**Kick-off memo: palletising robot**

Food and drinks packers want one machine that lifts cartons off a conveyor and stacks them on pallets placed all round it, and that can be re-tooled later for much heavier loads. We will build a six-axis industrial robot arm, delivered with its floor stand, a carton gripper and the lines that feed it. Plan for 3,000 a year.

**Work**
- Payload 165 kg at the tool face, gripper included. Tools may load the first two wrist axes with 800 N m and the last with 400 N m.
- Reach 2.4 m from the vertical axis to the wrist centre, over the full circle.
- At least 95°/s on the first three axes and 130°/s on the wrist axes.
- Repeatability ±0.3 mm.
- First cartons: 20 kg, 700 mm long, 170 to 190 mm wide. None may drop if power or air fails.

**Site**
- Fenced cell in a dusty hall with a wet floor. The arm's foot must stand at least 140 mm above the floor, and no grease may reach the cartons.
- Floor space 1.4 m square; total mass 2.4 t at most.
- Three shifts, starting and stopping every second or two, for years.
- A worn wrist must be exchanged in the cell within two hours.

**Given interfaces**
- Tool face to ISO 9409-1-125-6-M10.
- Our existing cabinet stands apart. It supplies AC servo axes at 400 V, brakes at 90 V, encoders at 5 V and tools at 24 V. Air is 6 bar.
- ISO 10218-1 applies. Fit mechanical end stops on the first three axes.

**Cost**

Aim for a factory cost of 30,000 dollars, complete with stand and gripper. Processes and suppliers are open.

**Design reasoning**

**What the shoulder has to hold**

The shoulder decides most of this machine, so I start there. I set the shoulder axis 312 mm ahead of the swing axis, the lower arm at 1,075 mm, and the forearm at 1,280 mm with a 225 mm offset. With the lower arm 76° forward, reach to the wrist centre is 312 + 1,075 sin 76° + √(1,280² + 225²) = 2,655 mm.

The tool face is 215 mm further on. There the payload alone puts 165 × 9.81 × 2.56 = 4.1 kN m on the shoulder. With the arm's own estimated weight the total is about 9.5 kN m.

A reducer and motor for all of that would be special to this joint. A counterweight 0.6 m behind the axis would need about 900 kg to take off 5.4 kN m, which breaks the mass limit and slows the swing. I choose a spring balancer: three nested compression springs in a can behind the shoulder, pulling on a 150 mm crank in the lower arm. Together they give about 125 N/mm. At the forward limit that is 40.8 kN × 0.150 m = 6.1 kN m.

The worst remainder comes about 30° forward, where the springs give only 27.6 kN × 0.094 m = 2.6 kN m. About 4.1 kN m is left for the drive. I choose a cycloidal reducer rated at 4,410 N m, a thin margin over estimated weights. At 191.4:1, a servo with 30 N m at standstill gives 5.7 kN m before losses.

The outer spring sees about 790 MPa, just under half the 1,650 MPa strength of its wire, so I ask for 54SiCr6, shot-peened.

The elbow needs about 3.7 kN m: 2.4 from the payload at 1.495 m, the rest from forearm and wrist. It takes the same reducer and motor. The swing uses that motor too. One motor for three joints and one reducer for two serve the cost aim better than three tailored sets.

**A full circle, and still a stop**

Cables looped outside the base would wind round it over a full turn, so they rise through the swing axis. That calls for a hollow reducer and a motor to one side, 185 mm out. A 24-tooth pinion drives a 124-tooth centre gear, then 35.61:1 follows, 184:1 in all. A steel pipe with nylon liners leaves the harness 80 mm.

The swing has no weight to hold, only inertia. At full stretch I estimate 2,600 kg m², of which the payload is 165 × 2.87² = 1,360. The reducer's rated 3,136 N m brings that to 110°/s in about 1.6 s. Its peak of 7,840 N m would take 0.64 s, but at full reach I keep it for emergency stops.

Two fixed 25 mm pins at 256 mm radius would meet 5.6° short of the half turn each way. I use a hanging flap instead. A pin under the turret tips it either way until its tail meets a pin in the base, 3.5° past the limit. At peak torque the turret's pin takes 7,840 / 0.256 = 30.6 kN and the tail about 33 kN. The turret's pin bends more than the base's: pushed 26.5 mm from its root, it sees 30,600 × 26.5 / 1,534 = 529 MPa, which calls for a hardened dowel. Shoulder and elbow have lugs and rubber buffers.

**Three wrist motions through one forearm**

Motors at the wrist would be the simplest layout. Three of them weigh 40 kg, and moving them 1.28 m forward adds 0.5 kN m at the shoulder, less 0.2 for the long shafts it saves: 4.4 kN m against 4.41 rated, which leaves no margin. So they sit above the elbow and drive three nested shafts through spur pairs of 25:80, 39:66 and 45:60, all at 105 mm centres.

The outer shaft turns a hollow 41:1 reducer at the forearm's front. The inner two pass through it to the bend (80:1) and twist (81:1) reducers by mitre gears. A 12 N m motor gives 1.57 kN m at roll, 1.62 at bend and 1.30 at twist before losses. The reducers are rated at 1,200, 1,200 and 600 N m.

Splined sleeves join the inner shafts to the wrist. Twelve M10 screws hold the wrist, so it slides off whole without opening the elbow. The price is a long gear train to the last axis, whose play ahead of the reducer comes to about 1.1 arcmin at the tool.

**Iron behind, aluminium ahead**

At 3,000 a year, patterns and cores pay off on the large hollow shapes, while welded boxes would need jigs, stress relief and the same machining. I sand-cast them. The base is grey iron. Turret, lower arm, balancer can and wrist castings are ductile iron. Casting asks for draft, blended corners, core openings and 3 mm of stock on machined faces.

Forward of the elbow, weight costs shoulder torque. The forearm holds about 6 litres of metal, so iron would add 27 kg and 0.3 kN m, nearly the whole margin. Elbow housing and forearm are therefore A356, to be heat-treated to T6, with washers under the forearm's M10 screws. The wrist stays in iron, because its neck has only about 8 mm of wall round the bearings' bore.

The bend and side covers and the balancer lid are gravity die-cast. The six encoder caps are injection-moulded. Gears are turned, hobbed and case-hardened; shafts are turned from 42CrMo4 or 16MnCr5 and ground at their seats. Motors, reducers, mitre gears, bearings and seals are bought.

The stand is two flame-cut plates with four sawn bars between them, screwed together with no welding. It is 165 mm high. A solid block of that height would weigh 1.9 t by itself.

**Grease, cables and cartons**

Every motor flange has an O-ring, and so has each reducer joint that holds grease in; turning joints have lip seals. Sealed bearings and lip seals keep the elbow case, roll reducer and wrist as separate grease rooms.

The harness is clamped to a bar on the base's connector panel, so it goes in and out with the panel. It follows the lower arm to the elbow motors. Tool lines run on in a conduit that loops on a 6 mm aluminium tray over the elbow, which gives out length as the wrist rolls.

The gripper has a fixed jaw with four fingers and two guided cylinders. At 6 bar each pulls 415 N. Two rubber-lined faces at a friction of 0.5 hold 2 × 415 × 2 × 0.5 = 830 N, against 392 N for 20 kg at 1 g upward. The pads stand 162 mm apart closed and 212 mm open.

**Order of assembly**

The stand is anchored first. Turret, swing reducer, base and pipe are joined on the bench and set on it. The lower arm follows with both large reducers, then the shoulder and swing motors. The balancer is closed in a press and pinned in. Elbow housing, forearm, the other motors and the bench-built wrist come next, then tray, connector panel and gripper. The swing's stop pins and the tool flange's pins are pressed into loose parts, so that this force passes no reducer's bearings.

**Check against the brief**

- **Payload, 165 kg at the tool face:** not shown yet; 4.1 kN m of 4.41 at the shoulder leaves 7% for errors in weights and spring rate, which have to be worked out from the final parts. At the full 800 N m of wrist moment the same mass lies 280 mm ahead of the face. With the hand level the shoulder then needs about 4.55, so that combination is missed, and the load chart must bar it until stiffer balancer springs give at least 4.55 − 4.41 = 0.14 kN m more about 30° forward, and on top of that whatever the thicker elbow housing and errors in the estimated weights take; their stress and the tilt they put on the shoulder's bearing have to be worked out again.
- **Wrist moments:** met at the wrist; 1,200 and 600 N m rated for 800 and 400.
- **Reach and full circle:** met; 2,655 mm for 2,400, and ±180°.
- **Speed:** met by the gearing; 110°/s on the main axes for 95, and 150, 150 and 220°/s at the wrist for 130. Lifting the full load that fast takes 4.1 kN m × 1.92 rad/s = 7.9 kW from a 5.5 kW shoulder motor for about a second, and the elbow's 3.7 kN m takes 7.1 kW from the same type; the heating of both over the packing cycle has to be worked out, then tested.
- **Repeatability:** to be tested.
- **Cartons:** length and width met by a 700 mm plate and pads 162 to 212 mm apart; the hold on 20 kg rests on the assumed friction and is to be tested. Without current the brakes close and the valves keep the jaws shut, but the brakes' torque has yet to be specified, at the shoulder at least 4,100 / 191.4 = 21 N m; holding after loss of air, through a check valve, is to be tested.
- **Floor space, mass, foot height:** met; 1,260 mm of 1,400, about 2,145 kg of 2,400, and 165 mm for at least 140.
- **Tool face and supplies:** met; six M10 on a 125 mm circle, 400, 90, 5 and 24 V, and 6 bar.
- **End stops:** fitted on all three axes, but missed on the swing and shoulder, whose stops are too weak for a crash at full speed and full stretch; their strength and the rest of ISO 10218-1 are to be tested.
- **Sealing, wrist exchange time, service life:** to be tested.
- **Cost:** not costed. Shared motors and reducers, castings and the screwed stand serve it.

Some weak spots remain, and the stops, elbow housing and hose I don't accept. The swing stop is sized for drive torque; after a crash at speed its pins, flap and screw must be renewed. At full stretch and 110°/s the arm brings ½ × 2,600 × 1.92² = 4.8 kJ, which at 30.6 kN would take 157 mm to absorb. The stop therefore needs an energy absorber and stronger pins and flap, to be worked out for that blow; they may need more overrun than 3.5°. At the shoulder the payload alone brings ½ × 165 × 2.56² × 1.92² = 2.0 kJ, or 100 kN over its rubber buffer's whole 20 mm, so it needs an absorber too; the elbow's stop has to be worked out likewise. The elbow housing has little fatigue margin, an estimated ±57 MPa where about ±60 is allowed. A crack there could drop the forearm and its load, so the most stressed walls must be thickened; how far has to be worked out and proved by a fatigue test, and the added weight uses up some of the shoulder's spare torque. The model below still has the old housing, end stops, springs and hose run: it can't be released until all of these are settled. At full reach the shoulder's bearing takes an estimated 11.8 kN m of tilt at the swing's peak torque, above the 8.8 allowed in normal work, so I have the controller keep that peak for emergency stops. In some poses the tray or the gripper can meet the robot or the floor, and I have the controller bar those poses. Beyond about 330° of twist the gripper's leads bend too tightly, so I limit that axis to 320° each way. The hose is a wearing part, but far from the middle of roll and twist it bends tighter than its rating, so its loop or those ranges must change.

design.py (build123d, millimetres) builds the pieces and their assembly, and ends with product, the parts list, where each made piece names the folder of its shop programs. Its other words: bodies: what moves as one, the first standing still; joins: how the copies of a body hold; joints: a tree, each at 0 in the pose drawn; stops: copies that meet at the end of a range; loops: pins that close a linkage; couples: gears, screws, belts and cables; followers: pushed along until they touch; springs: their two ends; order: each copy with the way it comes from, and how far; show: about six seconds of the product at work; stands: false if it is held, hung or bolted down; mounted: what a wall, door or bench holds; pushed: stays until it is moved on; yearly: how many are made in a year; spec: the ratings, loads, sizes and flows of such a product; drives: what moves each axis; tools: tool points with their payload; harnesses: wires and cables with their ends, holds and runs, cut to length. Part 1 of 5:

FILE: design.py
"""Six-axis industrial robot of 165 kg payload on its stand, with hose tray and carton gripper."""

import math
from bisect import bisect
from collections import namedtuple
from contextlib import contextmanager
from functools import cache
from itertools import accumulate

from build123d import *


# ---------------------------------------------------------------- axes and pose
SHOULDER_OUT, SHOULDER_UP, ARM_LENGTH, ELBOW_OFFSET, FOREARM_LENGTH, HAND_LENGTH = 312, 670, 1075, 225, 1280, 215
POSE = dict(swing=-55, shoulder=-48, elbow=-57, roll=40, bend=-55, twist=19)
# The elbow's limits count from the lower arm; with the shoulder's travel they cover -155 to 230 from the horizon.
# The controller also bars those pairs of angles at which tray or gripper would meet the robot or the floor; each axis has one fixed range here
LIMITS = dict(swing=(-180, 180), shoulder=(-60, 76), elbow=(-79, 170), roll=(-360, 360), bend=(-125, 125), twist=(-320, 320))  # the gripper's leads set the twist
OVERRUN = 3.5  # degrees from the limits of swing, shoulder and elbow to their stops

# ---------------------------------------------------------------- shop sizes
STOCK, LEAD_IN, PILOT_PLAY, PRESS, DRAFT = 3, 0.5, 0.04, 0.02, 1.5
LIGHT_PRESS, CUP_PRESS, BUSH_PRESS = 0.01, 0.02, 0.06  # dowels, small gears and inner rings (k5); drawn needle cups (N6); bronze bushes, whose bores come as much over size
RING_PLAY, SHIM_T = 0.01, 0.5  # outer rings slide in their seats (H6); shims are picked at assembly
WIDE_PLAY, MILLED_PLAY, PIN_PLAY = 0.15, 0.1, 0.08  # pilots of 150 and more; smaller ones in milled seats; pins and rods
SEAL_DEPTH, SEAL_WIDTH = 2.4, 4  # groove for an O-ring of 3 mm cord, squeezed by a fifth
PITCH = {4: 0.7, 5: 0.8, 6: 1, 8: 1.25, 10: 1.5, 12: 1.75, 16: 2, 20: 2.5, 24: 3}
CLEARANCE = {4: 4.5, 5: 5.5, 6: 6.6, 8: 9, 10: 11, 12: 13.5, 16: 17.5, 20: 22}
CAP_HEAD = {4: (7, 3), 5: (8.5, 4), 6: (10, 5), 8: (13, 6), 10: (16, 8), 12: (18, 10), 16: (24, 14), 20: (30, 17)}  # ISO 4762: head, key
WASHERS = {8: (8.4, 16, 1.6), 10: (10.5, 20, 2), 20: (21, 37, 3)}  # ISO 7089
NIPPLE_SHANKS = {6: 5.5, 12: 9}
MARK_D = 4  # two of these holes stand in line when an axis is at zero
TOOLING_HOLE = 8.5  # castings are screwed to their fixtures through these

# ---------------------------------------------------------------- stand and base
STAND_SIDE, FLOOR_SIDE, TOP_PLATE_T, FLOOR_PLATE_T = 1200, 1260, 40, 25
BAR_W, BAR_H, BAR_OUT, BAR_SCREW = 50, 100, 565, 190
STAND_H = TOP_PLATE_T + BAR_H + FLOOR_PLATE_T
STAND_EARTH_AT = (-615, 120)
ANCHOR_OUT, ANCHOR_L = 455, 230  # four M20 resin anchors pass both plates and take 20 kN each in an emergency stop
FOOT_HALF, FOOT_T, FOOT_CORNER, FOOT_BOLT, FOOT_PAD_D = 320, 35, 45, (278, 222), 130
FOOT_DOWEL_D, FOOT_DOWEL_DEPTH, FOOT_SLOT_L, FOOT_SLOT_PLAY = 16, 19, 20, 0.05
DRUM_D, DECK_UNDER, DECK_TOP, BASE_WALL = 490, 178, 208, 18
BOX_REAR, BOX_FRONT, BOX_RIGHT, BOX_LEFT, BOX_TOP, TUNNEL_RIGHT, TUNNEL_TOP = -440, -345, -275, 130, 220, -190, 200
PANEL_T, PANEL_FOOT, SOCKET_UP = 6, 22, 125
PANEL_Y = dict(power=78, signal=8, battery=-80, tool=-160, air=-225)
CLAMP_BAR_L, CLAMP_BAR_W, CLAMP_BAR_T, CLAMP_BAR_UP = 260, 70, 20, 60
LINER_L, LINER_WALL, LINER_RIM_D, LINER_RIM_T, LINER_LIP = 97, 3, 108, 4, 6
LINER_TAPER, LINER_BARB, LINER_PLAY = 3.6, 0.6, 0.2
BEAD_GROOVE_IN, BEAD_GROOVE_W, BEAD_GROOVE_D = 14, 6, 92  # from the liner's rim
POINTER_OUT, POINTER_W, POINTER_T, POINTER_Z = 238.5, 36, 2, (165, 278)
FLAP_OUT, FLAP_UP, FLAP_T, FLAP_HUB_D, FLAP_PIN, FLAP_THREAD, FLAP_THREAD_L = 247, 170, 20, 70, 32, 24, 30  # the swing's stop
FLAP_TIP, FLAP_TIP_D, FLAP_TAIL, FLAP_STOP_DOWN, STOP_PIN_D, STOP_PIN_L, STOP_PIN_PRESS = 95, 24, 95, 80, 25, 55, 0.04
ANVIL_DEPTH, ANVIL_EASE = 29, 0.01  # two more stop pins are the flap's anvils; their seats in the grey iron are reamed over size
FLAP_PAD_HALF, FLAP_PAD_DOWN, FLAP_PAD_UP, FLAP_PAD_R, FLAP_PAD_T = 115, 90, 26, 36, 42  # it leaves a pin's thickness of iron round each anvil
PIPE_D, PIPE_SEAT, PIPE_BORE, PIPE_TOP = 115, 116, 90, 372
KEEPER_BORE, KEEPER_CIRCLE, KEEPER_D, KEEPER_T = 94, 138, 154, 3  # holds the cable pipe in, and the roll shaft's bearing

# ---------------------------------------------------------------- turret
SWING_SEAT, SWING_D, SWING_PILOT, SWING_CARRIER_D = 203, 460, 350, 340
TABLE_D, TABLE_UNDER, TABLE_TOP, DOME_TOP, GEAR_ROOM_TOP = 560, 280, 322, 368, 331
SWING_MOTOR_OUT, SWING_MOTOR_UP, PEDESTAL_SIDE = 185, 425, 186
SWING_MODULE, SWING_TEETH, CENTRE_GEAR_Z = 2.5, (24, 124), (294, 319)
WALL_Y, FAR_EAR_Y, EAR_R, HUB_D, HOOD_END = (-52, -10), (300, 342), 62, 370, -150
SHOULDER_MOTOR_Y, ELBOW_MOTOR_Y, HUB_WEB = -70, 5, 30
TURRET_CLAMP, WINDOW_CLAMP = (105, 180, 392), (0, -28, 540)
STOP_ANGLE, STOP_HALF, STOP_R, BUFFER_D, BUFFER_H = 29, 28, 226, 40, 20
EAR_PAD_D, EAR_T = 58, 48  # each ear is faced on both sides
PILLAR_ROWS = [(308, 118, 236, -142, 21), (365, 128, 310, -134, 21), (480, 132, 326, -112, 20), (630, 136, 326, -62, 8)]  # height, rear, front, right, left
PILLAR_ROOM, PILLAR_CORE_HOLE = [(356, 149, 280, -114, 1), (482, 153, 300, -91, 0)], (222, 392, 60)

# ---------------------------------------------------------------- shoulder and elbow reducer, from its carrier's face
MAIN_CARRIER_D, MAIN_BODY_D, MAIN_RING_D, MAIN_RING_Z, MAIN_LENGTH = 280, 316, 376, (65, 95), 118
RATIO = dict(swing=35.61, main=191.4, roll=41, bend=80, twist=81)

# ---------------------------------------------------------------- lower arm: along it, rear, front, right, left
ARM_PARTING, ARM_WALL, ARM_HUB_D, ARM_FULLNESS = 195, 13, 382, 5
ARM_ROWS = [(20, -150, 178, 70, 230), (110, -128, 184, 72, 234), (200, -96, 184, 82, 244), (320, -68, 184, 104, 252), (480, -56, 184, 126, 252),
            (640, -56, 184, 136, 252), (770, -68, 184, 138, 250), (870, -100, 183, 138, 244), (960, -138, 180, 138, 240), (1055, -158, 174, 138, 238)]
ARM_HUBS = [(0, SHOULDER_MOTOR_Y + HUB_WEB + MAIN_RING_Z[1], 246), (ARM_LENGTH, ELBOW_MOTOR_Y + HUB_WEB + MAIN_RING_Z[1], 250)]  # height, right face, left face
ARM_MIDDLE, ARM_CORE_HOLES, ARM_CORE_HOLE_D, ARM_CLAMPS, ARM_PAD_Y = 60, (315, 750), 46, (330, 770), 258
ARM_WINDOW_X, ARM_WINDOW_D, ARM_COVER_D, ARM_COVER_T = 30, 170, 220, 2
ARM_FEED_D, ARM_FEED_R, ARM_FEED_ANGLES = 52, 164, ((15, -100), (30, 150))  # two ribs inside each hub lead from its risers to the reducer's bolt ring
FORK_Y, FORK_FLOOR = (116, 174), -100  # the rod eye floats on its pin, 5 mm from each cast cheek
ELBOW_STOP_R, ELBOW_STOP_Y, ELBOW_STOP_HALF = 220, 86, 24

# ---------------------------------------------------------------- balancer, from its pivot toward the rod's pin
PIVOT_X, PIVOT_Y, CRANK = -305, 145, 150
CAN_REAR, CAN_STEP, CAN_FRONT, CAN_NOSE, CAN_REAR_D, CAN_D, CAN_BORE, CAN_END_WALL, TRUNNION_HALF = -164, -70, 325, 345, 278, 264, 236, 24, 149.3
LID_T, LID_RIM, LID_PILOT, LID_SPIGOT = 20, 9, 241, 4
ROD_D, ROD_THREAD, PISTON_T, PISTON_TO_PIN, EYE_LENGTH = 45, 30, 16, 606, 110
PISTON_HUB, PISTON_NUT_H = (2, 36), 30  # the nut lies in a recess
PISTON_WAY, GUIDE_RING_T, GUIDE_RING_Z = 156, 2.5, (-13, -3.3)  # the piston's guide ring runs in the bore that centres the lid
GUIDE_TUBE_D, GUIDE_TUBE_BORE, GUIDE_TUBE_L, SEAT_STEP = 90, 80, 250, 8  # each spring has its own step at both ends, and a tube keeps the inner one straight
PIN_D, PIN_HEAD_D, PIN_HEAD_T, TRUNNION_PIN_L, ROD_PIN_L = 40, 84, 8, 70, 144
# Together 125 N/mm: 24 kN with the arm upright, 41 kN and 6.1 kN m at the forward limit.
# Inside the coils they see 790 MPa at most, with a stroke of 320 out to that limit and of 150 out to 48 degrees.
SPRING_WIRE, SPRING_MPA = "54SiCr6", 1650  # tempered bar and its least tensile strength; the coils are shot-peened
SPRING_FREE, SPRINGS = 635, dict(outer=(26, 226, 8.25), middle=(19, 166, 11.75), inner=(14, 122, 16.5))  # wire, outside, active coils

# ---------------------------------------------------------------- elbow and forearm, along the forearm from the elbow's axis
CASE_REAR, CASE_FRONT, CASE_ROOM, CASE_BORE, CASE_LOBE = 102, 240, (124, 214), 176, 134
CASE_ROOM_R, SHAFT_END_ROOM = 26, 4  # the gear room's floor is well rounded, and dished for the twist shaft's end
NEAR_WEB_Y, FAR_WEB_Y = (-6, 32), (66, 92)  # between the elbow's hub and its gear case
NEAR_WEB_EDGE, HEEL_Y, ANVIL_ROOT_R = 152, (-44, 10), 15  # the near web laps onto the hub's back outside its bolts, and a heel ties the roll motor's lobe to it
WRIST_MODULE, WRIST_CENTRES, WRIST_FACE = 2, 105, 18
Stage = namedtuple("Stage", "angle pinion wheel start")
STAGES = dict(roll=Stage(220, 25, 80, 184), bend=Stage(138, 39, 66, 156), twist=Stage(56, 45, 60, 128))
FOREARM_D, FOREARM_WALL, FOREARM_FLANGE_D, FOREARM_FLANGE_T, FOREARM_SPIGOT, FOREARM_END, ROLL_D, ROLL_BODY_D = 166, 12, 250, 22, 6, 975, 215, 150
SPLINES = dict(roll=(1, 62), bend=(1, 37), twist=(0.8, 16))  # module, teeth
FRONT_BEARINGS = dict(bend=918, twist=890)  # each inner shaft runs in the next one out, at both ends
END_PLAY, ROLL_SEAL_Z = 0.3, 897  # of the two inner shafts; where a wall and a lip seal shut the roll reducer's grease room
# With these the twist axis has 1.1 arcmin of play before its reducer.
SPLINE_ANGLE, SPLINE_BACKLASH, BACKLASH, MITRE_BACKLASH = 25, 0.03, 0.05, 0.04

# ---------------------------------------------------------------- wrist, from the wrist centre
WRIST_REAR, WRIST_FLANGE_D, WRIST_FLANGE_T, BARREL_D, BARREL_Y, BARREL_FLANGE_D, NECK_PAD_X, NECK_PAD_Z = -260, 190, 22, 104, (-50, 60), 144, -180, 58
NECK_ROWS = [(-245, -61, 61, -61, 61, 2), (-205, -57, 58, -56, 56, 2.2), (-165, -51, 56, -51, 51, 2.6), (-120, -48, 55, -48, 48, 2.8), (-10, -47, 54, -47, 47, 2.8)]
BEND_D, BEND_BODY_D, BEND_RING_Y, BEND_FLANGE_T, BEND_COVER_H = 226, 170, (-90, -53), 18, 29
HEAD_FACE, HEAD_HALF, SIDE_CASE_R, SIDE_CASE_Y, SIDE_COVER_H = 176, 92, 72, (63, 98), 22
SIDE_TEETH, SIDE_CENTRES, SIDE_GEAR_Y = 52, 104, (74, 94)
SIDE_SHAFT_D, GASKET_T, GASKET_FITTED = 28, 0.5, 0.4
TWIST_D, TWIST_BODY_D, TWIST_DEPTH, TWIST_FLANGE_T = 172, 124, 36, 15
FLANGE_D, FLANGE_T, FLANGE_CIRCLE, FLANGE_RECESS = 160, 16, 125, 80  # ISO 9409-1-125-6-M10
DIAMOND_D, DIAMOND_L, DIAMOND_PLAY, DIAMOND_LAND, DIAMOND_WIDTH = 6, 16, 0.02, 1, 4.5  # the reducer's spigot centres the flange, and this pin only clocks it
Mitre = namedtuple("Mitre", "module teeth bore hub toe back key sides")
LARGE_MITRE, SMALL_MITRE = Mitre(2.5, 28, 32, 46, 25.2, 58, 6, (0,)), Mitre(2, 20, 14, 26, 14.4, 30, 5, (0, 180))  # at rated torque their keys bear 40 and 49 MPa
NECK_COVER_SIZE, NECK_COVER_T = (30, 48), 4

# ---------------------------------------------------------------- motors and standard parts
Motor = namedtuple("Motor", "side flange length pilot circle bolt shaft reach key draw cap cap_rim cap_dome cap_h")
MAIN_MOTOR = Motor(174, 18, 207, 114.3, 200, 12, 32, 60, 10, 10, 160, 30, 92, 58)
WRIST_MOTOR = Motor(130, 14, 185, 100, 145, 8, 24, 50, 8, 8, 124, 22, 70, 44)
CAP_WALL = 2.5
KEYS = {5: (5, 3, 14), 6: (6, 3.5, 18), 8: (7, 4, 32), 10: (8, 5, 40)}  # DIN 6885, by width: height, depth in the shaft, length
BEARINGS = {"6826": (130, 165, 18), "6013": (65, 100, 18), "6808": (40, 52, 7), "6902": (15, 28, 7), "6208": (40, 80, 18), "6204": (20, 47, 14), "6907": (35, 55, 10)}
SEALED_BEARINGS = ("6013", "6808", "6902")  # they keep the grease out of the forearm and its hollow shafts
Circlip = namedtuple("Circlip", "size thick groove width outside")
CIRCLIPS = dict(roll=Circlip(63, 2, 60, 2.15, 72), bend=Circlip(38, 1.75, 36, 1.85, 44.4), twist=Circlip(13, 1, 12.4, 1.1, 20))  # DIN 471
LIP_SEALS = dict(pipe=(PIPE_D, 140, 12), barrel=(SIDE_SHAFT_D, 47, 7), cheek=(SIDE_SHAFT_D, 52, 7), roll=(65, 85, 10), neck=(40, 68, 8))  # DIN 3760
# The mitre shims set each mesh; the bearing shim leaves the neck's two bearings 0.05 of end play.
SHIMS = {"Small mitre shim": (14.1, 20, SHIM_T), "Large mitre shim": (32.1, 42, SHIM_T), "Bearing shim": (70, 79.5, 0.95)}
CLAMP_BORES, CLAMP_HEIGHTS = dict(large=35, medium=31, small=22, fine=14), dict(large=56, medium=49, small=39, fine=34)

# ---------------------------------------------------------------- hose tray, in the forearm's frame
TRAY_Z, TRAY_T, RAIL_SIDE, RAIL_X, RAIL_Y, RAIL_SCREWS_X, TRAY_SCREWS_X = 450, 6, 25, (-135, 385), (-40, -125), (135, 215), (-115, 0, 278, 365)
TRAY_OUTLINE = [(-385, -315, 110), (-455, -150, 200), (-420, 35, 100), (-240, 40, 200), (-90, 5, 300), (62, 38, 300), (232, 100, 15), (228, 175, 15),
                (405, 215, 15), (445, -200, 40), (420, -295, 25), (-20, -330, 300)]
Fitting = namedtuple("Fitting", "bore d height")
HOSE_FITTINGS, HOSE_CLAMP_W = {"Hose clamp": Fitting(48, 74, 38), "Hose guide": Fitting(64, 82, 47)}, 34
TRAY_CLAMPS, TRAY_GUIDES = [(382, 180, 197), (266, 143, 200)], [(-38, -298, -3), (402, -258, 14)]  # x, y, heading
BRACKET_T, ELBOW_CLAMP_YZ, WRIST_CLAMP = 8, (284, 255), (-128, 172, 35)

# ---------------------------------------------------------------- gripper, from the tool face
# It is the cell's own tool, for cartons of 20 kg: two cylinders of 415 N and rubber on both jaws hold 800 N, twice their weight and 1 g.
SPACER_D, SPACER_H, GRIP_L, GRIP_W, GRIP_T = 150, 70, 700, 160, 15
CYLINDER_X, CYLINDER_W, CYLINDER_H, CYLINDER_Y, CYLINDER_STROKE, YOKE_Y = 255, 112, 48, (-66, 40), 50, (-94, -82)
JAW_T, JAW_DEPTH, JAW_SKIRT, JAW_FOOT, FINGER_W, FINGERS_X, END_STOP_W = 6, 120, 42, 45, 36, (-312, -75, 75, 312), 100
JAW_NOTCH, GUIDE_ROD_D = (134, 20), 20  # the notch clears the tool bolts
MOVING_JAW_T, FINGER_ROOT, VALVE_X, VALVE_SIZE = 8, 8, 125, (64, 96, 46)


# ================================================================ frames
def frame(at, z, x):
    return Location(Plane(at, x_dir=x, z_dir=z))


def along_x(x=0, y=0, z=0):
    return frame((x, y, z), (1, 0, 0), (0, 1, 0))


def along_y(y=0, x=0, z=0):
    return frame((x, y, z), (0, 1, 0), (1, 0, 0))


def up(z):
    return Pos(0, 0, z)


def spin(angle):
    return Rot(0, 0, angle)


def point(place, *at):
    return (place * Pos(*(at or (0, 0, 0)))).position


def way(place, *to):
    return point(place, *(to or (0, 0, 1))) - place.position


def polar(r, angle):
    return r * math.cos(math.radians(angle)), r * math.sin(math.radians(angle))


def circle(count, d, start=0):
    return [polar(d / 2, start + 360 * k / count) for k in range(count)]


def corners(x, y):
    return [(x, y), (-x, y), (-x, -y), (x, -y)]


def spots(place, pattern):
    return [place * Pos(x, y) for x, y in pattern]


HERE, FLIP = Location(), Rot(180, 0, 0)
BASE = up(STAND_H)
TURRET = BASE * spin(POSE["swing"])
SHOULDER = Pos(SHOULDER_OUT, 0, SHOULDER_UP)
ARM = TURRET * SHOULDER * Rot(0, POSE["shoulder"], 0)
ELBOW = ARM * up(ARM_LENGTH) * Rot(0, -POSE["elbow"], 0)
SHAFT_LINE = along_x(0, 0, ELBOW_OFFSET)
FOREARM = ELBOW * SHAFT_LINE
WRIST = ELBOW * Pos(FOREARM_LENGTH, 0, ELBOW_OFFSET) * Rot(POSE["roll"], 0, 0)
HEAD = WRIST * Rot(0, -POSE["bend"], 0)
TOOL = HEAD * along_x(HAND_LENGTH) * spin(POSE["twist"] - 90)
PIVOT_AT, CRANK_AT = point(TURRET, PIVOT_X, PIVOT_Y, SHOULDER_UP), point(ARM, -CRANK, PIVOT_Y, 0)
BALANCER = frame(PIVOT_AT, CRANK_AT - PIVOT_AT, way(TURRET, 0, 1, 0))
PISTON_AT = (CRANK_AT - PIVOT_AT).length - PISTON_TO_PIN
SPRING_FITTED = CAN_FRONT - CAN_END_WALL - PISTON_AT


# ================================================================ features
Drilled = namedtuple("Drilled", "place d depth tap thread ream", defaults=(0, 0, 0))  # place: the mouth, z out of the metal
Seat = namedtuple("Seat", "place d height cored fits lead", defaults=(0, False, LEAD_IN))  # a round machined face or bore; place: its floor; one that fits has a lead-in
Slot = namedtuple("Slot", "place length width depth")  # a close, round-ended slot with a lead-in; place: its mouth, x along it
Turned = namedtuple("Turned", "outside inside", defaults=((),))  # each: z, diameter, z, diameter, ... z


def tapped(places, size, length, through=False, runout=3):
    return [Drilled(p, size - PITCH[size], length if through else length + runout * PITCH[size], size, length) for p in places]


def clear(places, size, depth):
    return [Drilled(p, CLEARANCE[size], depth) for p in places]


def plain(places, d, depth):
    return [Drilled(p, d, depth) for p in places]


def grease_ways(places, depth=28):
    """M6, for a nipple or an outlet plug."""
    return [Drilled(p, 5, depth, 6, 8) for p in places]


def wide_ways(places, depth, thread=14):
    """M12, where the way is long."""
    return [Drilled(p, 10.4, depth, 12, thread) for p in places]


def dowel_holes(places, d, depth, play=0):
    return [Drilled(p, d - (0.2 if d < 13 else 0.25), depth, ream=d + play) for p in places]


def zero_marks(*places):
    return plain(places, MARK_D, MARK_D)


def radial(r, angle, z):
    """A place on a cylinder about z, looking outward."""
    return frame((*polar(r, angle), z), (*polar(1, angle), 0), (0, 0, 1))


def mouth(place, d, lead=LEAD_IN):
    """The lead-in at the far end of a through bore."""
    return Seat(place, d, 0, d, True, lead)


def outline(points):
    """A face through (x, y) corners; a third number rounds that corner."""
    face = Face(Wire.make_polygon([p[:2] for p in points]))
    for x, y, *radius in points:
        if radius and radius[0]:
            face = face.fillet_2d(radius[0], [face.vertices().sort_by_distance((x, y, 0))[0]])
    return face if face.normal_at().Z > 0 else -face


def oblong(x0, x1, y0, y1, r=0):
    return [(x0, y0, r), (x1, y0, r), (x1, y1, r), (x0, y1, r)]


def square(side, r=0):
    return oblong(-side / 2, side / 2, -side / 2, side / 2, r)


def octagon(across, r=0):
    return [(*p, r) for p in circle(8, across / math.cos(math.pi / 8), 22.5)]


def hexagon(across):
    return circle(6, across / math.cos(math.pi / 6))


def rod(d, z0, z1, place=HERE):
    return place * Solid.make_cylinder(d / 2, z1 - z0, Plane((0, 0, z0)))


def slab(points, z0, z1, place=HERE, edge=0):
    """An outline drawn out from z0 to z1, with both rims rounded by edge."""
    solid = Solid.extrude(up(z0) * outline(points), (0, 0, z1 - z0))
    if edge:
        rims = solid.edges().group_by(Axis.Z)
        solid = solid.fillet(edge, rims[0] + rims[-1])
    return place * solid


def side_slab(points, y0, y1, edge=0):
    """The same for an (x, z) outline."""
    return slab(points, -y1, -y0, Location(Plane.XZ), edge)


def mound(points, z0, z1, edge=0):
    """An outline raised with draft, its top rim rounded."""
    solid = Solid.extrude_taper(up(z0) * outline(points), (0, 0, z1 - z0), DRAFT)
    return solid.fillet(edge, solid.edges().group_by(Axis.Z)[-1]) if edge else solid


def spun(points, place=HERE):
    """A solid of revolution through (diameter, z) corners."""
    return place * Solid.revolve(Plane.XZ * outline([(d / 2, *rest) for d, *rest in points]), 360, Axis.Z)


def contour(steps, sign):
    """The (diameter, z) corners of a stepped outside (sign 1) or bore (-1). Free edges get a lead-in; a groove's edges stay sharp."""
    zs, ds, points = steps[::2], steps[1::2], []
    sunk = [any(sign * e > sign * d for e in ds[:k]) and any(sign * e > sign * d for e in ds[k + 1:]) for k, d in enumerate(ds)]
    for k, d in enumerate(ds):
        for z, other, inward in ((zs[k], k - 1, 1), (zs[k + 1], k + 1, -1)):
            free = not 0 <= other < len(ds) or (sign * (d - ds[other]) > 4 * LEAD_IN and not sunk[other])
            points += [(d - 2 * sign * LEAD_IN, z), (d, z + inward * LEAD_IN)][::inward] if free else [(d, z)]
    return points


def half_section(shape):
    """The sketch that a turned piece is revolved from."""
    inside = contour(shape.inside, -1) if shape.inside else [(0, shape.outside[0]), (0, shape.outside[-1])]
    return Plane.XZ * outline([(d / 2, z) for d, z in contour(shape.outside, 1) + inside[::-1]])


def cut(*solids):
    add(list(solids), mode=Mode.SUBTRACT)


def blend(radius):
    """Rounds the inside corners that the last feature made."""
    fillet(edges(Select.NEW), radius)


def drill(holes):
    """Drilled holes with their points; threads stand at the major diameter."""
    tools = []
    for h in holes:
        d = h.ream or h.d
        mouth = [(h.tap, 0), (h.tap, -h.thread), (d, -h.thread)] if h.tap else [(d, 0)]
        shank = [(d, -h.depth)] if h.depth > h.thread else []
        tools.append(spun([(0, 0), *mouth, *shank, (0, -h.depth - 0.3 * h.d)], h.place))
    cut(*tools)


def machine(seats):
    for seat in seats:
        d, top, lead = seat.d, seat.height, seat.lead
        if not seat.fits:
            cut(rod(d, 0, top, seat.place))
        elif top:
            cut(spun([(0, 0), (d, 0), (d, top - lead), (d + 2 * lead, top), (0, top)], seat.place))
        else:
            cut(spun([(0, -2 * lead), (d - 2 * lead, -2 * lead), (d + 2 * lead, 0), (0, 0)], seat.place))


def counterbored(places, size, depth, sink):
    """Screw holes of a bought unit."""
    wide, narrow = CAP_HEAD[size][0] + 2, CLEARANCE[size]
    cut(*[spun([(0, 0), (wide, 0), (wide, -sink), (narrow, -sink), (narrow, -depth), (0, -depth)], p) for p in places])


def seal_groove(d, place):
    """The face groove of an O-ring of 3 mm cord."""
    cut(spun(oblong(d - 1, d - 1 + 2 * SEAL_WIDTH, -SEAL_DEPTH, 0), place))


def half_gap(module, teeth, r, angle, backlash):
    """Half the angle between two involute teeth at radius r."""
    pitch, pressure = module * teeth / 2, math.radians(angle)
    roll = math.acos(min(pitch * math.cos(pressure) / r, 1))
    return math.degrees((math.pi * module / 2 + backlash) / (2 * pitch) + math.tan(roll) - roll - math.tan(pressure) + pressure)


def flank(module, teeth, gap, side, angle, backlash, headroom, steps=2):
    """The root and points of the involute out to the tip, on one side of a gap; gap 0 lies on +x."""
    pitch = module * teeth / 2
    root, base, tip = pitch - 1.25 * module, pitch * math.cos(math.radians(angle)), pitch + module + headroom
    start = root if root > base else max(base, pitch - 0.75 * module)
    radii = [root] * (start > root) + [start + (tip - start) * k / steps for k in range(steps + 1)]
    return [polar(r, 360 * gap / teeth + side * half_gap(module, teeth, r, angle, backlash)) for r in radii]


def gear_face(module, teeth, angle=20, backlash=BACKLASH, headroom=0):
    rim = []
    for k in range(teeth):
        rising, falling, following = (flank(module, teeth, gap, side, angle, backlash, headroom) for gap, side in ((k, 1), (k + 1, -1), (k + 1, 1)))
        floor = falling[-3::-1] + following[:-2]
        rim += [Edge.make_three_point_arc(*rising[-3:]), Edge.make_line(rising[-1], falling[-1]), Edge.make_three_point_arc(*falling[:-4:-1]), *map(Edge.make_line, floor, floor[1:])]
    return Face(Wire(rim))


def hob(module, teeth, z0, z1, *form):
    rim = Face(Wire.make_circle(module * (teeth / 2 + 2)), [gear_face(module, teeth, *form).outer_wire()])
    extrude(up(z0) * rim, z1 - z0, dir=(0, 0, 1), mode=Mode.SUBTRACT)


def tip_d(module, teeth):
    return round(module * (teeth + 2), 2)


def relief_d(module, teeth):
    return round(module * (teeth - 2.5) - 0.2, 2)


def spline_bore(module, teeth):
    return round(module * (teeth - 2) + 0.3, 2)


SHAFT_SPLINE, HUB_SPLINE = (SPLINE_ANGLE, SPLINE_BACKLASH, 0), (SPLINE_ANGLE, 0, 0.1)  # pressure angle, backlash, room over the tips


def broach_spline(size, z0, z1):
    extrude(up(z0) * gear_face(*size, *HUB_SPLINE), z1 - z0, dir=(0, 0, 1), mode=Mode.SUBTRACT)


def keyway_top(bore, width):
    return bore / 2 + KEYS[width][0] - KEYS[width][1] + 0.3


def keyway(bore, width, z0, z1, side=0):
    cut(slab(oblong(0, keyway_top(bore, width), -width / 2, width / 2), z0, z1, spin(side)))


def key_place(shaft, width, z, side=0):
    """The floor of a keyseat, side degrees round from a shaft's +x."""
    return spin(side) * frame((shaft / 2 - KEYS[width][1], 0, z), (1, 0, 0), (0, 0, 1))


def section(x, y0, y1, z0, z1, n, mid):
    """A full, rounded outline across X, widest at height mid, from where both halves lean in by twice the draft."""
    y, half, halves = (y0 + y1) / 2, (y1 - y0) / 2, []
    for high in (z1 - mid, z0 - mid):
        lean = math.tan(math.radians(2 * DRAFT)) * abs(high)
        turns = [k * math.pi / 400 for k in range(401)]
        rise = [abs(math.sin(t)) ** (2 / n) if 0 < k < 400 else 0 for k, t in enumerate(turns)]
        fine = [Vector(x, y + (half - lean * r) * math.copysign(abs(math.cos(t)) ** (2 / n), math.cos(t)), mid + high * r) for t, r in zip(turns, rise)]
        run = [0, *accumulate((b - a).length for a, b in zip(fine, fine[1:]))]
        marks = [(bisect(run, s := run[-1] * k / 16) - 1, s) for k in range(1, 16)]
        points = [fine[0], *(fine[i] + (fine[i + 1] - fine[i]) * ((s - run[i]) / (run[i + 1] - run[i])) for i, s in marks), fine[-1]]
        ways = [Vector(0, -lean, sign * high).normalized() * (run[-1] / 16) for sign in (1, -1)]
        halves.append(Edge.make_spline(points, ways, parameters=list(range(17)), scale=False))
    return Wire(halves)


def lofted(rows, plane=Plane.XY):
    return Solid.make_loft([plane * section(*row) for row in rows])


# ================================================================ bolt patterns
STAND_SCREWS = [(x, -BAR_OUT) for x in (-BAR_OUT, -BAR_SCREW, BAR_SCREW)]
STAND_SIDES = [spin(90 * k) for k in range(4)]
FOOT_BOLTS = corners(*FOOT_BOLT) + corners(*FOOT_BOLT[::-1])
FOOT_PADS, ANCHORS = corners(sum(FOOT_BOLT) / 2, sum(FOOT_BOLT) / 2), corners(ANCHOR_OUT, ANCHOR_OUT)
FOOT_DOWELS = FOOT_PADS[1::2]
SWING_CARRIER_BOLTS = circle(12, 270, 15)
SWING_CASE_BOLTS = [p for p in circle(20, 430) if abs(p[0]) > 1]
MAIN_CARRIER_BOLTS = [polar(115, side + step) for side in range(0, 360, 90) for step in (-15, 0, 15)]
MAIN_CASE_BOLTS = circle(16, 346, 11.25)
PIN_SCREWS, LID_SCREWS, ARM_COVER_SCREWS = circle(4, 64, 45), circle(8, 257, 22.5), circle(4, 198, 45)
# The forearm's screws are set to 25 kN, three times their share of an emergency stop: 115 MPa under the washers, and their 2 d of thread strip at 58 kN.
FOREARM_BOLTS, FOREARM_DOWEL = circle(18, 224, 10), circle(1, 224)
ROLL_CASE_BOLTS, ROLL_OUTPUT_BOLTS = circle(12, 196, 15), circle(12, 150, 15)
# By friction alone the bend carrier's screws pass 4300 N m and the twist output's 2100, 1.4 times the peaks.
BEND_CARRIER_BOLTS, BEND_DOWEL = [polar(54, a) for a in range(-143, 144, 22)], [polar(54, 163)]
BEND_CASE_BOLTS = circle(12, 204, 15)
TWIST_CASE_BOLTS, TWIST_OUTPUT_BOLTS, TWIST_DOWEL = circle(8, 152, 22.5), circle(12, 100, 15), circle(1, 100, 180)
TOOL_BOLTS, TOOL_DOWEL, PLATE_DOWELS = circle(6, FLANGE_CIRCLE, 30), circle(1, FLANGE_CIRCLE), circle(2, FLANGE_CIRCLE, 60)
SIDE_COVER_SCREWS = [(SIDE_CENTRES / 2 + side * (SIDE_CENTRES / 2 + x), y) for side in (1, -1) for x, y in (polar(64, a) for a in (-90, -30, 30, 90))]
SIDE_COVER_DOWELS = [(SIDE_CENTRES / 2, y) for y in (-64, 64)]
HOSE_CLAMP_SCREWS, KEEPER_SCREWS = [(0, -13), (0, 13)], circle(4, KEEPER_CIRCLE, 45)


def motor_bolts(motor):
    return circle(4, motor.circle, 45)


def cap_screws(motor):
    return circle(4, (motor.cap + motor.cap_dome) / 2, 45)


def clamp_screws(size):
    return [(0, side * (CLAMP_BORES[size] / 2 + 7)) for side in (1, -1)]


def clamp_holes(clamps, length, through=False):
    return tapped([p for place, size in clamps.values() for p in spots(place, clamp_screws(size))], 6, length, through)


# ================================================================ stand
def stand_spots(z):
    return [p for side in STAND_SIDES for p in spots(side * up(z), STAND_SCREWS)]


STAND_EARTH = Pos(*STAND_EARTH_AT, FLOOR_PLATE_T)
FLOOR_PLATE_HOLES = [*tapped(stand_spots(FLOOR_PLATE_T), 16, FLOOR_PLATE_T, True), Drilled(STAND_EARTH, 5, FLOOR_PLATE_T, 6, 14),
                     *clear(spots(up(FLOOR_PLATE_T), ANCHORS), 20, FLOOR_PLATE_T)]
TOP_PLATE_HOLES = [*clear(stand_spots(TOP_PLATE_T), 16, TOP_PLATE_T), *tapped(spots(up(TOP_PLATE_T), FOOT_BOLTS), 20, TOP_PLATE_T, True),
                   *clear(spots(up(TOP_PLATE_T), ANCHORS), 20, TOP_PLATE_T), *dowel_holes(spots(up(TOP_PLATE_T), FOOT_DOWELS), FOOT_DOWEL_D, 25)]
STAND_BAR_X = (-BAR_OUT - BAR_W / 2, BAR_OUT - BAR_W / 2 - 1)
STAND_BAR_HOLES = clear([Pos(x, 0, BAR_H) for x, _ in STAND_SCREWS], 16, BAR_H)


def make_plate(points, thickness, holes):
    with BuildPart() as plate:
        with BuildSketch():
            add(outline(points))
        extrude(amount=thickness)
        drill(holes)
    return plate.part


def make_turned(shape, holes=()):
    with BuildPart() as piece:
        revolve(half_section(shape), Axis.Z)
        if holes:
            drill(holes)
    return piece.part


def make_floor_plate():
    return make_plate(square(FLOOR_SIDE, 10), FLOOR_PLATE_T, FLOOR_PLATE_HOLES)


def make_top_plate():
    return make_plate(square(STAND_SIDE, 10), TOP_PLATE_T, TOP_PLATE_HOLES)


def make_stand_bar():
    return make_plate(oblong(*STAND_BAR_X, -BAR_W / 2, BAR_W / 2), BAR_H, STAND_BAR_HOLES)


# ================================================================ base
PANEL = frame((BOX_REAR, 0, 0), (-1, 0, 0), (0, -1, 0))
PANEL_SCREWS = [(-y, z) for y in (BOX_RIGHT + 16, (BOX_RIGHT + BOX_LEFT) / 2, BOX_LEFT - 16) for z in (PANEL_FOOT + 11, BOX_TOP - 17)]
SWING_DRAIN, SWING_DRAIN_R = radial(DRUM_D / 2 - 8, 90, (DECK_UNDER + SWING_SEAT) / 2), 82  # grease leaves under the reducer
POINTER, POINTER_SCREWS = frame((0, -POINTER_OUT, 0), (0, -1, 0), (1, 0, 0)), [(0, POINTER_Z[0] + z) for z in (10, 26)]
# The swing goes a full turn, so its stop is a hanging flap: the turret's pin tips it either way until its tail meets a hardened pin in the base.
# The turret's pin ends level with the tipped flap's round tip, clear of its flank.
FLAP, STOP_PIN_OUT = along_x(FLAP_OUT, 0, FLAP_UP), FLAP_OUT + FLAP_T / 2 - 1
FLAP_TILT = math.degrees(math.asin((polar(STOP_PIN_OUT, OVERRUN)[1] + (STOP_PIN_D + FLAP_TIP_D) / 2) / FLAP_TIP))
FLAP_STOPS = [FLAP * spin(side * FLAP_TILT) * Pos(side * (FLAP_HUB_D + STOP_PIN_D) / 2, -FLAP_STOP_DOWN) for side in (-1, 1)]
# One dowel centres the base in a reamed hole. The other only clocks it, in a slot that points at the first
FOOT_HOLE = Pos(*FOOT_DOWELS[0]) * FLIP
FOOT_SLOT = Slot(frame(FOOT_DOWELS[1], (0, 0, -1), point(FOOT_HOLE) - Vector(FOOT_DOWELS[1])), FOOT_SLOT_L, FOOT_DOWEL_D + FOOT_SLOT_PLAY, FOOT_DOWEL_DEPTH)
BASE_TOOLING = plain(spots(up(DECK_TOP), circle(4, 390, 45)), TOOLING_HOLE, 40)
BASE_SEATS = [*[Seat(p, FOOT_PAD_D + 6, STOCK) for p in spots(FLIP, FOOT_PADS)],
              Seat(up(DECK_UNDER) * FLIP, 304, STOCK, PIPE_D - 2 * STOCK), Seat(up(DECK_UNDER + 5) * FLIP, 120, 5, PIPE_D - 2 * STOCK, True),
              Seat(up(SWING_SEAT), SWING_CARRIER_D, DECK_TOP - SWING_SEAT, PIPE_D - 2 * STOCK, True),
              Seat(up(DECK_UNDER - 1), PIPE_SEAT, SWING_SEAT - DECK_UNDER + 1, PIPE_D - 2 * STOCK, True), mouth(up(DECK_UNDER + 5) * FLIP, PIPE_SEAT, 1),
              *[Seat(p, 42, STOCK) for p in spots(up(FOOT_T - STOCK), FOOT_BOLTS)]]
BASE_HOLES = [*clear(spots(up(FOOT_T - STOCK), FOOT_BOLTS), 20, FOOT_T), *clear(spots(up(SWING_SEAT), SWING_CARRIER_BOLTS), 16, 26),
              *tapped(spots(PANEL, PANEL_SCREWS), 6, 11.5, runout=2), *dowel_holes([FOOT_HOLE], FOOT_DOWEL_D, FOOT_DOWEL_DEPTH, 0.03),
              *tapped(spots(up(DECK_UNDER) * FLIP, KEEPER_SCREWS), 6, 11), *tapped(spots(POINTER, POINTER_SCREWS), 4, 10),
              *tapped([FLAP], FLAP_THREAD, FLAP_THREAD_L + 10), *dowel_holes(FLAP_STOPS, STOP_PIN_D, ANVIL_DEPTH + 0.5, ANVIL_EASE),
              Drilled(SWING_DRAIN, 14, SWING_DRAIN.position.Y - SWING_DRAIN_R + 4, 16, 20), *plain([Pos(0, SWING_DRAIN_R, SWING_SEAT)], 10, 12)]


def base_rooms():
    """The hollow under the deck, the cable tunnel and the connector box."""
    roof, wall = DECK_UNDER - STOCK, BASE_WALL
    with BuildPart() as rooms:
        add(spun([(0, -STOCK), (DRUM_D - 2 * wall, -STOCK), (DRUM_D - 2 * wall - 20, roof, 14), (0, roof)]))
        add(mound(oblong(BOX_REAR + wall, -120, TUNNEL_RIGHT + wall, BOX_LEFT - wall - 4, 14), -STOCK, roof - 2, 8))
        add(mound(oblong(BOX_REAR + wall - 2, BOX_FRONT - wall, BOX_RIGHT + wall, BOX_LEFT - wall, 16), -STOCK, BOX_TOP - wall, 8))
        add(slab(oblong(-BOX_LEFT + 28, -BOX_RIGHT - 28, PANEL_FOOT + 24, BOX_TOP - 30, 12), -2 * wall, 1, PANEL))
    return rooms.part


@cache
def base_casting():
    near, far = FOOT_HALF - FOOT_CORNER, FOOT_HALF
    foot = [(*tuple(point(side, x, y, 0))[:2], 25) for side in STAND_SIDES for x, y in ((far, near), (near, far))]
    with BuildPart() as base:
        add(mound(foot, STOCK, FOOT_T, 6))
        add([rod(FOOT_PAD_D, -STOCK, STOCK, p) for p in spots(HERE, FOOT_PADS)])
        add(spun([(0, 20), (DRUM_D + 60, 20), (DRUM_D + 60, FOOT_T - 1), (DRUM_D, FOOT_T + 4, 22), (DRUM_D - 20, DECK_TOP, 8), (0, DECK_TOP)]))
        for side in STAND_SIDES:  # a rib to each corner
            add(side * spin(45) * side_slab([(225, 20), (400, 20), (400, 36, 10), (225, 165)], -8, 8))
            blend(3)
        add(mound(oblong(BOX_REAR + 20, -100, TUNNEL_RIGHT, BOX_LEFT - 4, 24), STOCK, TUNNEL_TOP, 12))
        add(mound(oblong(BOX_REAR - 30, BOX_FRONT, BOX_RIGHT - 3, BOX_LEFT + 3, 22), STOCK, BOX_TOP, 8))
        blend(12)
        add(slab(oblong(-FLAP_PAD_HALF, FLAP_PAD_HALF, -FLAP_PAD_DOWN, FLAP_PAD_UP, FLAP_PAD_R), -FLAP_PAD_T, 0, FLAP))
        blend(3)
        add(slab(oblong(-POINTER_W / 2, POINTER_W / 2, POINTER_Z[0], POINTER_Z[0] + 34, 4), -10, 0, POINTER))
        split(bisect_by=Plane.YZ.offset(BOX_REAR))
        cut(base_rooms())
    return base.part


def make_casting(casting, seats, holes):
    with BuildPart() as piece:
        add(casting)
        machine(seats)
        drill(holes)
    return piece.part


def make_base():
    with BuildPart() as base:
        add(base_casting())
        machine(BASE_SEATS)
        with BuildSketch(Plane(FOOT_SLOT.place)):
            SlotOverall(FOOT_SLOT.length, FOOT_SLOT.width)
        extrude(amount=-FOOT_SLOT.depth, mode=Mode.SUBTRACT)
        chamfer(edges(Select.LAST).group_by(Axis.Z)[0], LEAD_IN)
        drill(BASE_TOOLING + BASE_HOLES)
    return base.part


def make_stop_flap():
    half = FLAP_HUB_D / 2
    with BuildPart() as flap:
        with BuildSketch():
            add(outline([(-half, -FLAP_TAIL, 10), (half, -FLAP_TAIL, 10), (half, 15, 60), (FLAP_TIP_D / 2 - 2, FLAP_TIP - 10, 20), (FLAP_TIP_D / 2 - 2, FLAP_TIP),
                         (2 - FLAP_TIP_D / 2, FLAP_TIP), (2 - FLAP_TIP_D / 2, FLAP_TIP - 10, 20), (-half, 15, 60)]))
            with Locations((0, FLAP_TIP)):
                Circle(FLAP_TIP_D / 2)
        extrude(amount=FLAP_T)
        drill(FLAP_HOLES)
    return flap.part

def make_zero_pointer():
    half, (foot, tip) = POINTER_W / 2, POINTER_Z
    return make_plate([(-half, foot, 3), (half, foot, 3), (half, tip - 12, 3), (0, tip, 1), (-half, tip - 12, 3)], POINTER_T, clear(spots(up(POINTER_T), POINTER_SCREWS), 4, POINTER_T))


FLAP_HOLES = plain([up(FLAP_T)], FLAP_PIN + 0.25, FLAP_T)
SOCKET_SCREWS, BATTERY_SCREWS, CLAMP_BAR_SCREWS = corners(16, 50), corners(38, 52), [(x, CLAMP_BAR_UP) for x in (-22, 22)]
# The harness is clamped to a bar on the panel, and goes in and out with it.
BASE_CLAMP = frame((0, CLAMP_BAR_UP + CLAMP_BAR_T / 2, 15 - CLAMP_BAR_L), (0, 1, 0), (0, 0, -1))
CLAMP_BAR_HOLES = tapped(spots(HERE, CLAMP_BAR_SCREWS), 8, 22) + tapped(spots(BASE_CLAMP, clamp_screws("large")), 6, CLAMP_BAR_T, True)


def make_clamp_bar():
    with BuildPart() as bar:
        with BuildSketch(), Locations((0, CLAMP_BAR_UP)):
            Rectangle(CLAMP_BAR_W, CLAMP_BAR_T)
        extrude(amount=-CLAMP_BAR_L)
        drill(CLAMP_BAR_HOLES)
    return bar.part


def panel_place(name, z=PANEL_T):
    return Pos(-PANEL_Y[name], SOCKET_UP, z)


EARTH_STUD = Pos(-PANEL_Y["tool"], 70, PANEL_T)
PANEL_HOLES = [*tapped([p for name in ("power", "signal") for p in spots(panel_place(name), SOCKET_SCREWS)], 4, PANEL_T, True),
               *tapped(spots(panel_place("battery"), BATTERY_SCREWS), 4, PANEL_T, True), *tapped([EARTH_STUD], 6, PANEL_T, True)]


def panel_blank():
    with BuildSketch() as blank:
        add(outline(oblong(-BOX_LEFT + 4, -BOX_RIGHT - 4, PANEL_FOOT, BOX_TOP - 6, 6)))
        with Locations(PANEL_SCREWS):
            Circle(CLEARANCE[6] / 2, mode=Mode.SUBTRACT)
        with Locations(CLAMP_BAR_SCREWS):
            Circle(CLEARANCE[8] / 2, mode=Mode.SUBTRACT)
        with Locations(panel_place("power", 0), panel_place("signal", 0)):
            RectangleRounded(36, 86, 3, mode=Mode.SUBTRACT)
        with Locations([panel_place(name, 0) for name in ("battery", "tool", "air")]):
            Circle(10.2, mode=Mode.SUBTRACT)
    return blank.sketch


def make_connector_panel():
    with BuildPart() as panel:
        extrude(panel_blank(), PANEL_T)
        drill(PANEL_HOLES)
    return panel.part


PIPE_GROOVE, PIPE_FIT = DECK_UNDER + 12, PIPE_SEAT + 0.08
BEAD_GROOVES = [DECK_UNDER - KEEPER_T + BEAD_GROOVE_IN, PIPE_TOP - BEAD_GROOVE_IN - BEAD_GROOVE_W]
CABLE_PIPE = Turned((DECK_UNDER, 119, DECK_UNDER + 5, PIPE_FIT, PIPE_GROOVE, PIPE_SEAT - 2 * SEAL_DEPTH, PIPE_GROOVE + SEAL_WIDTH, PIPE_FIT, SWING_SEAT, PIPE_D, PIPE_TOP),
                    (DECK_UNDER, PIPE_BORE, *[v for z in BEAD_GROOVES for v in (z, BEAD_GROOVE_D, z + BEAD_GROOVE_W, PIPE_BORE)], PIPE_TOP))


def make_cable_pipe():
    return make_turned(CABLE_PIPE)


BEAD_FOOT, BEAD_ROOT = ((PIPE_BORE - LINER_TAPER * z / LINER_L, -z) for z in (BEAD_GROOVE_IN + BEAD_GROOVE_W, BEAD_GROOVE_IN + LINER_PLAY))
LINER_OUTSIDE = [(PIPE_BORE - LINER_TAPER, -LINER_L), BEAD_FOOT, (PIPE_BORE + 2 * LINER_BARB, BEAD_ROOT[1]), BEAD_ROOT, (PIPE_BORE, 0), (LINER_RIM_D, 0)]
LINER_INSIDE = [(LINER_RIM_D - 0.4, LINER_RIM_T, 2), (PIPE_BORE - 2 * LINER_WALL, LINER_RIM_T, LINER_LIP), (PIPE_BORE - 2 * LINER_WALL - LINER_TAPER, -LINER_L)]


def make_pipe_liner():
    """One from each end keeps the harness off the steel. A draw bolt pulls both home, until their beads snap into the pipe's grooves."""
    with BuildPart() as liner:
        add(spun(LINER_OUTSIDE + LINER_INSIDE))
    return liner.part


def make_keeper_ring():
    with BuildPart() as ring:
        with BuildSketch():
            Circle(KEEPER_D / 2)
            Circle(KEEPER_BORE / 2, mode=Mode.SUBTRACT)
            with Locations(KEEPER_SCREWS):
                Circle(CLEARANCE[6] / 2, mode=Mode.SUBTRACT)
        extrude(amount=KEEPER_T)
    return ring.part


# ================================================================ turret
SWING_MOTOR = Pos(0, -SWING_MOTOR_OUT, SWING_MOTOR_UP)
SHOULDER_MOTOR = along_y(SHOULDER_MOTOR_Y, SHOULDER_OUT, SHOULDER_UP)
EARS = [along_y(WALL_Y[0] - STOCK, PIVOT_X, SHOULDER_UP) * FLIP, along_y(FAR_EAR_Y[1] + STOCK, PIVOT_X, SHOULDER_UP)]
BUFFERS = [SHOULDER * Rot(0, STOP_ANGLE + limit + side * OVERRUN, 0) * frame((side * (STOP_HALF + BUFFER_H), -2, STOP_R), (-side, 0, 0), (0, 0, 1))
           for limit, side in zip(LIMITS["shoulder"], (-1, 1))]
HUB_FACE = HUB_WEB + MAIN_RING_Z[0] - 2
HUB_NIPPLE = radial(HUB_D / 2 + 4, -50, HUB_WEB + 30)  # greases the gap in front of the reducer's seal
HUB_OUTLET = radial(HUB_D / 2 - 2.5, -30, HUB_WEB / 2)  # grease from the lower arm's nipple leaves here, once it has passed the reducer
TURRET_CLAMPS = dict(table=(Pos(*TURRET_CLAMP) * spin(60), "medium"), window=(frame(WINDOW_CLAMP, (0, -1, 0), (0, 0, 1)), "small"))
TURRET_NIPPLES = [Pos(-70, 105, DOME_TOP - 16), SHOULDER_MOTOR * HUB_NIPPLE]
CHEEK_FOOT_TOP, SHELF_Y, SHELF_RIB_Y, TRANSPORT_PAD = 338, -292, (-298, -270), (-280, -82, 445)
STOP_PIN = Pos(-STOP_PIN_OUT, 0, TABLE_UNDER + STOCK) * FLIP
EAR_BACKS = [Seat(ear * up(-EAR_T) * FLIP, EAR_PAD_D + 4, STOCK) for ear in EARS]


def hub_seats(motor, face_d=258):
    """Where a main motor and its reducer sit, on the two sides of a hub's web."""
    bore = MAIN_MOTOR.pilot
    return [Seat(motor * FLIP, face_d, STOCK, bore - 2 * STOCK), Seat(motor * up(HUB_FACE), HUB_D + 6, STOCK, MAIN_BODY_D),
            Seat(motor * up(HUB_WEB), MAIN_CARRIER_D, 5, bore - 2 * STOCK, True), Seat(motor * up(-1), bore, HUB_WEB + 1, bore - 2 * STOCK, True), mouth(motor * FLIP, bore)]


def hub_holes(motor):
    return [*clear(spots(motor * FLIP, MAIN_CARRIER_BOLTS), 16, HUB_WEB), *tapped(spots(motor * FLIP, motor_bolts(MAIN_MOTOR)), 12, 20, runout=2),
            *wide_ways([motor * HUB_OUTLET], 124.5, 28), *zero_marks(motor * radial(HUB_D / 2, 0, HUB_FACE - 7))]


def hub_room(motor):
    bore, wide = MAIN_MOTOR.pilot - 2 * STOCK, MAIN_BODY_D + 10
    return spun([(0, -STOCK), (bore, -STOCK), (bore, HUB_WEB + 5), (wide, HUB_WEB + 5, 4), (wide + 4, HUB_FACE + 8), (0, HUB_FACE + 8)], motor)


TURRET_TOOLING = [*plain(spots(up(TABLE_TOP), [polar(255, a) for a in (22, 40, 78, 215, 238, 302, 316)]), TOOLING_HOLE, 48),
                  *plain([Pos(*polar(255, 100), CHEEK_FOOT_TOP)], TOOLING_HOLE, 60),
                  *plain([along_y(WALL_Y[0], x, z) * FLIP for x, z in ((-212, 700), (-156, 708), (-100, 716), (70, 725))], TOOLING_HOLE, 44),
                  *plain([along_y(PILLAR_ROWS[1][3], *PILLAR_CORE_HOLE[:2]) * FLIP], TOOLING_HOLE, 32)]
TURRET_SEATS = [Seat(up(TABLE_UNDER) * FLIP, SWING_D + 12, STOCK, SWING_PILOT - 2 * STOCK),
                Seat(up(TABLE_UNDER + 7) * FLIP, SWING_PILOT, 7, SWING_PILOT - 2 * STOCK, True),
                Seat(up(GEAR_ROOM_TOP + 18) * FLIP, BEARINGS["6826"][1] + RING_PLAY, 18, 134, True), Seat(up(GEAR_ROOM_TOP + 20) * FLIP, 154, 2, 134),
                Seat(up(GEAR_ROOM_TOP + 32) * FLIP, 140, 12, 122, True, 1),
                Seat(SWING_MOTOR, 236, STOCK, 108), Seat(SWING_MOTOR * up(-8), MAIN_MOTOR.pilot, 8, 108, True),
                *hub_seats(SHOULDER_MOTOR), *[s for ear in EARS for s in (Seat(ear, 102, STOCK, 34), Seat(ear * up(-EAR_T - 4), PIN_D, EAR_T + 4, 34, True))]]
TURRET_HOLES = [*tapped(spots(up(TABLE_UNDER) * FLIP, SWING_CASE_BOLTS), 12, 23), *tapped(spots(SWING_MOTOR, motor_bolts(MAIN_MOTOR)), 12, 20),
                *hub_holes(SHOULDER_MOTOR), *tapped([p for ear in EARS for p in spots(ear, PIN_SCREWS)], 6, 14), *tapped(BUFFERS, 10, 18),
                *grease_ways(TURRET_NIPPLES), *clamp_holes(TURRET_CLAMPS, 13), *dowel_holes([STOP_PIN], STOP_PIN_D, 28.5),
                *zero_marks(along_y(SHELF_Y, 0, 296) * FLIP), *tapped([Pos(*TRANSPORT_PAD)], 16, 30, True),
                *tapped([along_y(SHELF_RIB_Y[0], x, 350) * FLIP for x in (-55, 55, 110)], 10, 15)]


def pillar(rows, corner):
    return Solid.make_loft([(up(z) * outline(oblong(*sides, corner))).outer_wire() for z, *sides in rows], True)
